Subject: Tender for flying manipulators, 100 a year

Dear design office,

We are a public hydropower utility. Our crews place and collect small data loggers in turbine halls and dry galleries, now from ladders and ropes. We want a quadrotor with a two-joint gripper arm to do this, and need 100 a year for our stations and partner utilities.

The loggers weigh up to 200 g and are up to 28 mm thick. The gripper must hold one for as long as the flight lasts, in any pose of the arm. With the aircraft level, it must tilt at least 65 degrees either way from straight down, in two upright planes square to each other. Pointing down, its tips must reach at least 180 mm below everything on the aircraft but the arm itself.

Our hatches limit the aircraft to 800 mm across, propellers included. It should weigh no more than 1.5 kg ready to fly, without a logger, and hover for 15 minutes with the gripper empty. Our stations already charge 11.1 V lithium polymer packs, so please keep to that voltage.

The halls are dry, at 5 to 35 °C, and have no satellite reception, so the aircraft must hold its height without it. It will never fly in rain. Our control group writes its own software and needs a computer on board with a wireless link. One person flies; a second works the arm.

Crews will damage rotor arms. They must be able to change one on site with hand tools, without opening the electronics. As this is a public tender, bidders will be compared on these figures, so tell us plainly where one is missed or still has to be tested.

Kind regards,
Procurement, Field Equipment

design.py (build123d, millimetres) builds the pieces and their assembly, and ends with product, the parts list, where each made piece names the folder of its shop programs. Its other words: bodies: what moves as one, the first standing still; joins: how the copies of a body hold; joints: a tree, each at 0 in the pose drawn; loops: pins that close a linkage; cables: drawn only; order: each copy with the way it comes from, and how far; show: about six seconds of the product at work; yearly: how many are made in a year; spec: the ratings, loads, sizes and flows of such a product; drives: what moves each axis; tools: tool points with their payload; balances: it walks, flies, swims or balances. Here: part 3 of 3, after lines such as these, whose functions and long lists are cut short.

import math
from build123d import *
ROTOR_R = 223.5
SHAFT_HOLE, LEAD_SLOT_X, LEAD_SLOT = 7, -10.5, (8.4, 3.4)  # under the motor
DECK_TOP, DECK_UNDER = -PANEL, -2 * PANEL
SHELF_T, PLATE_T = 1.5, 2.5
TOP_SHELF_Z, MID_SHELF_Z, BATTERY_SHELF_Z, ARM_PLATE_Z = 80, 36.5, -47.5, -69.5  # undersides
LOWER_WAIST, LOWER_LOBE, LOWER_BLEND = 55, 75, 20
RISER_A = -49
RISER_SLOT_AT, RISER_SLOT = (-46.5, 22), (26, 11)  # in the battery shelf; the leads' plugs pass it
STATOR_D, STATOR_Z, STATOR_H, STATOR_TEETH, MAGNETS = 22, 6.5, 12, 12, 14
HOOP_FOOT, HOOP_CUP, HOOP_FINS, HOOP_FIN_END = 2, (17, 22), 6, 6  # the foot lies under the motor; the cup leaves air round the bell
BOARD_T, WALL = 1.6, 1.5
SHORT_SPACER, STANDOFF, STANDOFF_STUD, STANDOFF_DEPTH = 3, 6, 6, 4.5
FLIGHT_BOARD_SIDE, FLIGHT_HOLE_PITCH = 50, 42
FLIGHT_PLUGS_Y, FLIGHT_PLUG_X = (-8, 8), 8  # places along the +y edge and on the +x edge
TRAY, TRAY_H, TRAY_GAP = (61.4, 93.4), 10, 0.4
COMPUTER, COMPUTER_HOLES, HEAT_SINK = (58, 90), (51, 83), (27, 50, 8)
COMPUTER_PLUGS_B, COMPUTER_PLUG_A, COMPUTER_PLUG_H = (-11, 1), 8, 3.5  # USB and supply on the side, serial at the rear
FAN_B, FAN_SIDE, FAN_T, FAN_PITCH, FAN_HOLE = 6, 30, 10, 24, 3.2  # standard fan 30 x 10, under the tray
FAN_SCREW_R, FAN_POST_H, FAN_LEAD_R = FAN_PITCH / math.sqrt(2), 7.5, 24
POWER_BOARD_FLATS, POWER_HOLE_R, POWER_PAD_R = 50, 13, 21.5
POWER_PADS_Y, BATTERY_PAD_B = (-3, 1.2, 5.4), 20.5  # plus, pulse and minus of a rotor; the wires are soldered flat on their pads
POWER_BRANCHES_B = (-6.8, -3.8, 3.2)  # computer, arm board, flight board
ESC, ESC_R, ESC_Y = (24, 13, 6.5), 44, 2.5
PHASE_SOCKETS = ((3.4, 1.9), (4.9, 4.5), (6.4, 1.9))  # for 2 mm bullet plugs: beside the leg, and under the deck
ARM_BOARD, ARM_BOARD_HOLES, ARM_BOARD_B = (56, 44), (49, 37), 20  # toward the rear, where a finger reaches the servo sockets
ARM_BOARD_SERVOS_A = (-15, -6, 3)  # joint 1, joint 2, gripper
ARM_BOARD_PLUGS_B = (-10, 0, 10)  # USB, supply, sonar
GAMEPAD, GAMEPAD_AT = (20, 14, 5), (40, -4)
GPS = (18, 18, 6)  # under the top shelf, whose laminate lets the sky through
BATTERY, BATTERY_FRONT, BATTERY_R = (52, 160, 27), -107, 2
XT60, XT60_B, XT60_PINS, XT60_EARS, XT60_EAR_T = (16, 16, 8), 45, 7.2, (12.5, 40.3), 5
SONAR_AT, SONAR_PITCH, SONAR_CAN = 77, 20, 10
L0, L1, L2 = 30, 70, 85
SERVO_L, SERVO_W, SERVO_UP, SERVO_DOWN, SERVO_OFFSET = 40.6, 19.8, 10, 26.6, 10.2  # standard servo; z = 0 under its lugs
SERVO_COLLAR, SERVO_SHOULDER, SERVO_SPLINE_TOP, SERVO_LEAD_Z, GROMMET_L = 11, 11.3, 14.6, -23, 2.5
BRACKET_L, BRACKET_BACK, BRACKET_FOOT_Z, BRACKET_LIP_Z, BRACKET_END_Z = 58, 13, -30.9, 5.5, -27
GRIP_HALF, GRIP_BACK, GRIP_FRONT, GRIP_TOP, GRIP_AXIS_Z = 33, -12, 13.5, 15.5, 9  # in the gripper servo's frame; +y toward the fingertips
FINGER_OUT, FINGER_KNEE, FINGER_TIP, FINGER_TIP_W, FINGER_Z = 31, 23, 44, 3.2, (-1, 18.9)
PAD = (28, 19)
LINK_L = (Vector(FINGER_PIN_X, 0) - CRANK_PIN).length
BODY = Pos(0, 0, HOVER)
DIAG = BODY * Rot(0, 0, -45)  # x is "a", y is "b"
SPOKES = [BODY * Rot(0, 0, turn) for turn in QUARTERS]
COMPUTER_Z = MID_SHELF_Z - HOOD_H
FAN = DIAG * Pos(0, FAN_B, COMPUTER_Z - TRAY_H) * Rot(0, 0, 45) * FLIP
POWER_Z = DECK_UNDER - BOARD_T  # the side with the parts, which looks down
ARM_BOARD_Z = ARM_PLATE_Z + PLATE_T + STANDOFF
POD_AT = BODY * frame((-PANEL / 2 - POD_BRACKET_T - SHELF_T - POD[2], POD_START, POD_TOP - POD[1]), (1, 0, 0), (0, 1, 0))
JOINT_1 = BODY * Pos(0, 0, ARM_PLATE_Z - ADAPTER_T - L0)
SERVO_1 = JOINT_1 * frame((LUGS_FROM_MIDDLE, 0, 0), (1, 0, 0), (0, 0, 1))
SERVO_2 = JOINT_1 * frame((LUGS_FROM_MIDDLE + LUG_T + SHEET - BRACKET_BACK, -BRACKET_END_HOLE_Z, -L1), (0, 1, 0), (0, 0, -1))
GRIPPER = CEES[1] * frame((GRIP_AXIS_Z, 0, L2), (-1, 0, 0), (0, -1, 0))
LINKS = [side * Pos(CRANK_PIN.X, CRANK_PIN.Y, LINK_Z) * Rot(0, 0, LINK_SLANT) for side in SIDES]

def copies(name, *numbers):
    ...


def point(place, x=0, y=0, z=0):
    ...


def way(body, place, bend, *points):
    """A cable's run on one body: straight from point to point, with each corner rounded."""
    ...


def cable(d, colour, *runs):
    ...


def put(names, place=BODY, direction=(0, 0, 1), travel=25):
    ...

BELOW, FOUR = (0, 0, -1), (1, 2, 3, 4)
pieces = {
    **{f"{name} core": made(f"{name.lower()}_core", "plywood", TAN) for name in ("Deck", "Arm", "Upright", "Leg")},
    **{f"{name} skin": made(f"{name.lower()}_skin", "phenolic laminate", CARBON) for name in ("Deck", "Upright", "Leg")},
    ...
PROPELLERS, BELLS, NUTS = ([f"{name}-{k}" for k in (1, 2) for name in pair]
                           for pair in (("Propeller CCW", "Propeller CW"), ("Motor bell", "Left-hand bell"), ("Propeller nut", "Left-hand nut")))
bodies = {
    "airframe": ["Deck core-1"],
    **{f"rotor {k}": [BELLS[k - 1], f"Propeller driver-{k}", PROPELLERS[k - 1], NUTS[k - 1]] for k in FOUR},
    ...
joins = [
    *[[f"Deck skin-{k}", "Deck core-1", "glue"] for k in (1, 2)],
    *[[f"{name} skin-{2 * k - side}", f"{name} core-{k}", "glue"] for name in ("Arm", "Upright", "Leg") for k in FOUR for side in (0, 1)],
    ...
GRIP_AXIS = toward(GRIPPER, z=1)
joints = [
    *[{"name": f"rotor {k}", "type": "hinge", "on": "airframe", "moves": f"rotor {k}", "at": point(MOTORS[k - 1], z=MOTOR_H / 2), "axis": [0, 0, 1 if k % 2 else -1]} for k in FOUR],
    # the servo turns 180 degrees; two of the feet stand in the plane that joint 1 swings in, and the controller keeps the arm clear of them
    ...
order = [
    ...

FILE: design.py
    {"group": "pod", "steps": [
        {"put": ["Sonar pod-1"]}, put(["Sonar-1", "Telemetry radio-1", "Flight receiver-1"], POD_AT), put("Pod lid-1", POD_AT),
        put("Pod bracket-1", POD_AT), put(copies("Short case screw", 5, 6), POD_AT), put(copies("Long case screw", 9, 10), POD_AT)]},
    put("@pod", POD_AT, BELOW),
    put("Battery-1", DIAG, (0, -1, 0), 125), {"put": copies("Battery strap", 1, 2), "in_place": "threaded"},
    put(copies("Propeller driver", *FOUR)), put(PROPELLERS), put(NUTS),
]

# Rails
#   11.1 V (12.6 full), 58 A at most: battery (155 A), wires of 4 mm2, XT60 (60 A), power board. Pulling the XT60 isolates; the transmitter's switch disarms the rotors.
#     The flight board warns at 10.8 V and begins to land at 10.2 V, with a fifth of the charge left; at 8 V, its last resort, it comes down whatever the pilot does.
#     As on any flight pack, nothing can cut this rail in the air; the pack is charged off the aircraft, through its balance lead.
#     4 x 14 A to the speed controllers, which hold each motor to 6,670 rpm and 15 A; from each, three phases on bullet plugs to its motor; all 16 AWG
#     fused 1.5 A to the computer, which has its own converter and gives its fan 5 V; fused 2 A to the arm board; fused 0.5 A to the flight board
#   3.3 V, 0.6 A: step-down on the flight board: both processors, gyro and accelerometer, compass, barometer, satellite receiver, and the pod's two radios
#   6 V, 3 A: step-down on the arm board: three servos, 2.6 A at most, as each holds itself to its set limit
#   5 V, 0.15 A: linear regulator behind it: the microcontroller, sonar and gamepad receiver
# Signals
#   flight board to power board and on to each speed controller: four throttle pulses; to the computer, satellite receiver and telemetry radio: serial; from the flight receiver: stick pulses
#   computer to arm board: USB, with 20 straight at each end for a micro-B plug; arm board to each servo: one pulse line, on a keyed JST PH plug (each servo holds its own driver and potentiometer)
#   arm board to sonar and gamepad receiver: two lines each; beyond +35 degrees of joint 1 the gripper is in the sonar's beam, and the height comes from the barometer
UNDER_BOARD = POWER_Z - 1.4
FLIGHT_PLUG_Z, COMPUTER_PLUG_Z, ARM_PLUG_Z = MID_SHELF_Z + SHELF_T + SHORT_SPACER + BOARD_T + 2.2, COMPUTER_Z + COMPUTER_PLUG_H, ARM_BOARD_Z + BOARD_T + 2
EDGE = FLIGHT_BOARD_SIDE / 2
SERVO_END = SERVO_L / 2 - SERVO_OFFSET + GROMMET_L
LEAD_OFF, LEAD_BEHIND, LOOP_Z = SERVO_W / 2 + 1, -BRACKET_BACK - 1, 20  # along a servo's side, behind its bracket, and where a loop starts
LOOP_OUT, LOOP_R, LOOP_PITCH = 51, 6, 2  # the loops at joint 1: how far out they meet its axis, their bends, and side by side
FLAT_LOOP_Z = 21.5  # the loop at joint 2 lies flat beside the C bracket, so that it passes under the foot
PHASES, LEAD_X = (-2.5, 0, 2.5), ROTOR_R + LEAD_SLOT_X  # places under the arm; up into the motor
USB_A, PLATE_REAR = -COMPUTER[0] / 2 - 28.5, LOWER_WAIST + 3  # the USB lead and the servo leads pass outside the lower plates
SUPPLY_B, (USB_B, INLET_B, SONAR_B) = COMPUTER_PLUGS_B[1], (ARM_BOARD_B + b for b in ARM_BOARD_PLUGS_B)


def servo_header(k):
    a = ARM_BOARD_SERVOS_A[k]
    return way("airframe", DIAG, 6, (a, ARM_BOARD_B + ARM_BOARD[1] / 2 - 1, ARM_PLUG_Z), (a, PLATE_REAR, ARM_PLUG_Z), (a, PLATE_REAR, ARM_PLATE_Z - 9),
               (a + 5, PLATE_REAR - 5, ARM_PLATE_Z - 9))


def root_loop(k):
    """Down to the axis of joint 1, from where the way to link 1 is as long at any angle."""
    x, z = LOOP_OUT + k * LOOP_PITCH, (1 - k) * LOOP_PITCH
    return way("airframe", JOINT_1, LOOP_R, (x, 2 * LOOP_R, z + 2 * LOOP_R), (x, 0, z), (x - LOOP_R - 1, 0, z))

def into_servo(side, reach=5):
    return (SERVO_END + reach, side, SERVO_LEAD_Z), (SERVO_END + reach, 0, SERVO_LEAD_Z), (SERVO_END, 0, SERVO_LEAD_Z)


cables = [
    *[cable(3.6, colour, way("airframe", DIAG, 11, (a, XT60_B + 20, -12), (a, XT60_B + 32, -12), (a, XT60_B + 32, -35), (a, BATTERY_FRONT + BATTERY[1], -35)))
      for a, colour in ((XT60_PINS / 2, "red"), (-XT60_PINS / 2, "black"))],
    *[cable(3.6, colour, way("airframe", DIAG, 12, (a, XT60_B - 8, -12), (a, 34, -12), (a, 27, POWER_Z - 1.8), (a, BATTERY_PAD_B, POWER_Z - 1.8)))
      for a, colour in ((XT60_PINS / 2, "red"), (-XT60_PINS / 2, "black"))],
    *[cable(d, colour, way("airframe", spoke, 0, (POWER_PAD_R, y, POWER_Z - d / 2), (ESC_R - ESC[0] / 2, y, POWER_Z - d / 2)))
      for spoke in SPOKES for y, d, colour in zip(POWER_PADS_Y, (2.4, 1, 2.4), ("red", "white", "black"))],
    *[cable(2.4, "black", way("airframe", spoke, 7.3, (ESC_R + ESC[0] / 2, beside, DECK_UNDER - under), (94, beside, DECK_UNDER - under), (114, y, -5.3), (186, y, -5.3), (LEAD_X - 11, y, -11.5),
                             (LEAD_X, y, -11.5), (LEAD_X, y, HOOP_FOOT + STATOR_Z - 1.5)))
      for spoke in SPOKES for y, (beside, under) in zip(PHASES, PHASE_SOCKETS)],
    # power board to computer, arm board and flight board
    cable(2.4, "black", way("airframe", DIAG, 8, (-POWER_PAD_R, POWER_BRANCHES_B[0], UNDER_BOARD), (RISER_A, POWER_BRANCHES_B[0], UNDER_BOARD), (RISER_A, POWER_BRANCHES_B[0], 0),
                            (RISER_A + 3, SUPPLY_B - 1, 14), (RISER_A + 3, SUPPLY_B - 1, COMPUTER_PLUG_Z), (-COMPUTER[0] / 2, SUPPLY_B, COMPUTER_PLUG_Z))),
    cable(2.4, "black", way("airframe", DIAG, 8, (-POWER_PAD_R, POWER_BRANCHES_B[1], UNDER_BOARD), (RISER_A, POWER_BRANCHES_B[1], UNDER_BOARD), (RISER_A, INLET_B, ARM_PLUG_Z),
                            (-ARM_BOARD[0] / 2, INLET_B, ARM_PLUG_Z))),
    cable(2.6, "black", way("airframe", DIAG, 8, (-POWER_PAD_R, POWER_BRANCHES_B[2], UNDER_BOARD), (RISER_A, POWER_BRANCHES_B[2], UNDER_BOARD), (RISER_A, POWER_BRANCHES_B[2], 10)),
          way("airframe", BODY, 8, (-31, 38.5, 30), (-31, 38.5, FLIGHT_PLUG_Z), (FLIGHT_PLUGS_Y[0], 36, FLIGHT_PLUG_Z), (FLIGHT_PLUGS_Y[0], EDGE, FLIGHT_PLUG_Z))),
    # computer to its fan, the arm board and the flight board
    *[cable(1, colour, way("airframe", FAN, 4, (FAN_SIDE / 2, y, 0.7), (FAN_LEAD_R + 1, y, 0.7), (FAN_LEAD_R + 1, y, 2 - TRAY_H))) for y, colour in ((-0.6, "red"), (0.6, "black"))],
    cable(2.6, "black", way("airframe", DIAG, 8, (-COMPUTER[0] / 2, COMPUTER_PLUGS_B[0], COMPUTER_PLUG_Z), (USB_A, COMPUTER_PLUGS_B[0], COMPUTER_PLUG_Z), (USB_A, COMPUTER_PLUGS_B[0], 14),
                            (RISER_A - 5, COMPUTER_PLUGS_B[0], 2), (RISER_A - 5, COMPUTER_PLUGS_B[0], -14), (USB_A, USB_B, -40), (USB_A, USB_B, ARM_PLUG_Z), (-ARM_BOARD[0] / 2, USB_B, ARM_PLUG_Z))),
    cable(2, "black", way("airframe", BODY, 6.5, (EDGE, FLIGHT_PLUG_X, FLIGHT_PLUG_Z), (40, FLIGHT_PLUG_X, FLIGHT_PLUG_Z), (41.5, 16, FLIGHT_PLUG_Z)),
          way("airframe", DIAG, 6.5, (COMPUTER_PLUG_A + 4.5, 49, FLIGHT_PLUG_Z), (COMPUTER_PLUG_A, 61, FLIGHT_PLUG_Z), (COMPUTER_PLUG_A, 61, COMPUTER_PLUG_Z), (COMPUTER_PLUG_A, COMPUTER[1] / 2, COMPUTER_PLUG_Z))),
    # to the satellite receiver, and to the pod: flight receiver, telemetry radio, sonar
    cable(1.4, "black", way("airframe", BODY, 6, (FLIGHT_PLUGS_Y[1] + 2, EDGE, FLIGHT_PLUG_Z), (FLIGHT_PLUGS_Y[1] + 2, 36, FLIGHT_PLUG_Z), (4, 36, TOP_SHELF_Z - 3), (4, GPS[1] / 2, TOP_SHELF_Z - 3))),
    *[cable(1.4, "black", way("airframe", BODY * Pos(beside, 0, beside), 6, (FLIGHT_PLUGS_Y[1], EDGE, FLIGHT_PLUG_Z), (FLIGHT_PLUGS_Y[1], 43 + beside, FLIGHT_PLUG_Z), (-10, 43 + beside, FLIGHT_PLUG_Z),
                              (-25, 47 + beside, FLIGHT_PLUG_Z), (-25, 47 + beside, -36), (-12.5, 75, -39), (-12.5, 100, -39)),
            way("airframe", POD_AT, 6, (0, 3.5 + beside, 8 + beside), (11, 3.5 + beside, 8 + beside), *inside))
      for beside, inside in ((-1.1, [(22, 4, 6.3), (30, 4, 6.2)]), (0, [(24, 15, 6.3), (36, 18, 3.5), (67, 18, 3.5)]))],
    cable(2, "black", way("airframe", DIAG, 6.5, (-ARM_BOARD[0] / 2, SONAR_B, ARM_PLUG_Z), (RISER_SLOT_AT[0], SONAR_B, ARM_PLUG_Z), (RISER_SLOT_AT[0], SONAR_B, -41.5), (RISER_SLOT_AT[0] - 5, SONAR_B + 6, -41.5)),
          way("airframe", BODY, 8, (-10.5, 66, -41.5), (-9.2, 74, -41.5), (-9.2, 95, -39), (-9.2, 103, -39)),
          way("airframe", POD_AT, 8, (0, 3.5, 11.3), (30, 3.5, 11.3), (45, 10, 9), (SONAR_AT - 18, 10, 9))),
    cable(1.6, "black", way("airframe", DIAG, 5, (ARM_BOARD[0] / 2, ARM_BOARD_B, ARM_PLUG_Z), (GAMEPAD_AT[0], ARM_BOARD_B, ARM_PLUG_Z), (GAMEPAD_AT[0], 10, -64.5), (GAMEPAD_AT[0], GAMEPAD_AT[1] + GAMEPAD[0] / 2, -64.5))),
    # flat servo leads; at each joint they run through or near its axis, in a free loop on the far side
    cable(1.3, "black", servo_header(0), root_loop(0), way("link 1", SERVO_1, 4.5, (-16.5, -LEAD_OFF, LOOP_Z), (-16.5, -LEAD_OFF, SERVO_LEAD_Z), *into_servo(-LEAD_OFF))),
    cable(1.3, "black", servo_header(1), root_loop(1), way("link 1", SERVO_1, 4.5, (-19, -LEAD_OFF, LOOP_Z), (-19, -LEAD_OFF, 4.7), (-31, -LEAD_OFF, 4.7)),
          way("link 1", SERVO_2, 4.5, (-35, LEAD_BEHIND, -2.6), (-14, LEAD_BEHIND, -2.6), (4, LEAD_BEHIND, SERVO_LEAD_Z), *into_servo(LEAD_BEHIND, 9.5))),
    cable(1.3, "black", servo_header(2), root_loop(2), way("link 1", SERVO_1, 4.5, (-21.5, -LEAD_OFF - 2, LOOP_Z), (-21.5, -LEAD_OFF - 2, 4.7), (-31, -LEAD_OFF - 2, 4.7)),
          way("link 1", SERVO_2, 4.5, (-35, LEAD_BEHIND, -0.6), (-17, LEAD_BEHIND, -0.6), (-17, LEAD_BEHIND, FLAT_LOOP_Z), (-17, 4, FLAT_LOOP_Z), (-9, 4, FLAT_LOOP_Z)),
          way("link 2", GRIPPER, 4.5, (-4.5, L0 - L2 - 4, 1 - FLAT_LOOP_Z), (-4.5, L0 - L2 + 1, 1 - FLAT_LOOP_Z), (-4.5, L0 - L2 + 1, -5), (-4.5, -44, 1.6),
              (-4.5, -LEAD_OFF, 1.6), (-4.5, -LEAD_OFF, SERVO_LEAD_Z), *into_servo(-LEAD_OFF))),
]


def spin(turns):
    return {f"rotor {k}": 360 * turns for k in FOUR}


product = {
    "name": "Quadrotor drone with a two-joint gripper arm",
    "yearly": 100,
    "balances": True,  # it flies; the arm hangs below the feet, so it starts from a stand
    "pieces": pieces,
    "bodies": bodies,
    "joins": joins,
    "joints": joints,
    "loops": [{"between": [f"{side} link", f"{side} finger"], "at": point(place, LINK_L), "axis": GRIP_AXIS} for side, place in zip(("left", "right"), LINKS)],
    "drives": [
        *[{"joint": f"rotor {k}", "by": [f"Motor stator-{k}", BELLS[k - 1]], "rated": 0.13, "peak": 0.15, "speed": 40000} for k in FOUR],
        # a hobby servo holds a third of its stall torque for long; both joints carry 0.2 kg for long in any pose
        # their peaks are those of the set current limits, which spare brackets, plugs and rail; joint 2's limit lies under what its servo holds for long
        {"joint": "joint 1", "by": ["Digital servo output-1", "Digital servo case-1"], "rated": 0.7, "peak": 1.05, "speed": 300},
        {"joint": "joint 2", "by": ["Digital servo case-2", "Digital servo output-2"], "rated": 0.55, "peak": 0.55, "speed": 300},
        {"joint": "gripper", "by": ["Digital servo case-3", "Digital servo output-3"], "rated": 0.4, "peak": 0.4, "speed": 300},
    ],
    "tools": [{"on": "Gripper body-1", "at": point(GRIPPER, 0, FINGER_TIP - PAD[0] / 2, GRIP_AXIS_Z), "payload_kg": 0.2}],
    "cables": cables,
    "order": order,
    "show": [
        {"move": {**spin(2), "gripper": 95}, "seconds": 0.8},
        {"move": {**spin(5), "joint 1": -55, "joint 2": 25}, "seconds": 1.2},
        {"move": {**spin(8), "joint 2": -115}, "seconds": 1.2},
        {"move": {**spin(11), "joint 1": 55}, "seconds": 1.2},
        {"move": {**spin(13), "gripper": 0}, "seconds": 0.8},
        {"move": {**spin(15), "joint 2": 0}, "seconds": 0.8},
        {"move": {**spin(17), "joint 1": 0}, "seconds": 0.8},
    ],
    "spec": {"grams": 1500, "volts": 11.1, "watts": 257, "run_hours": 0.25},
}
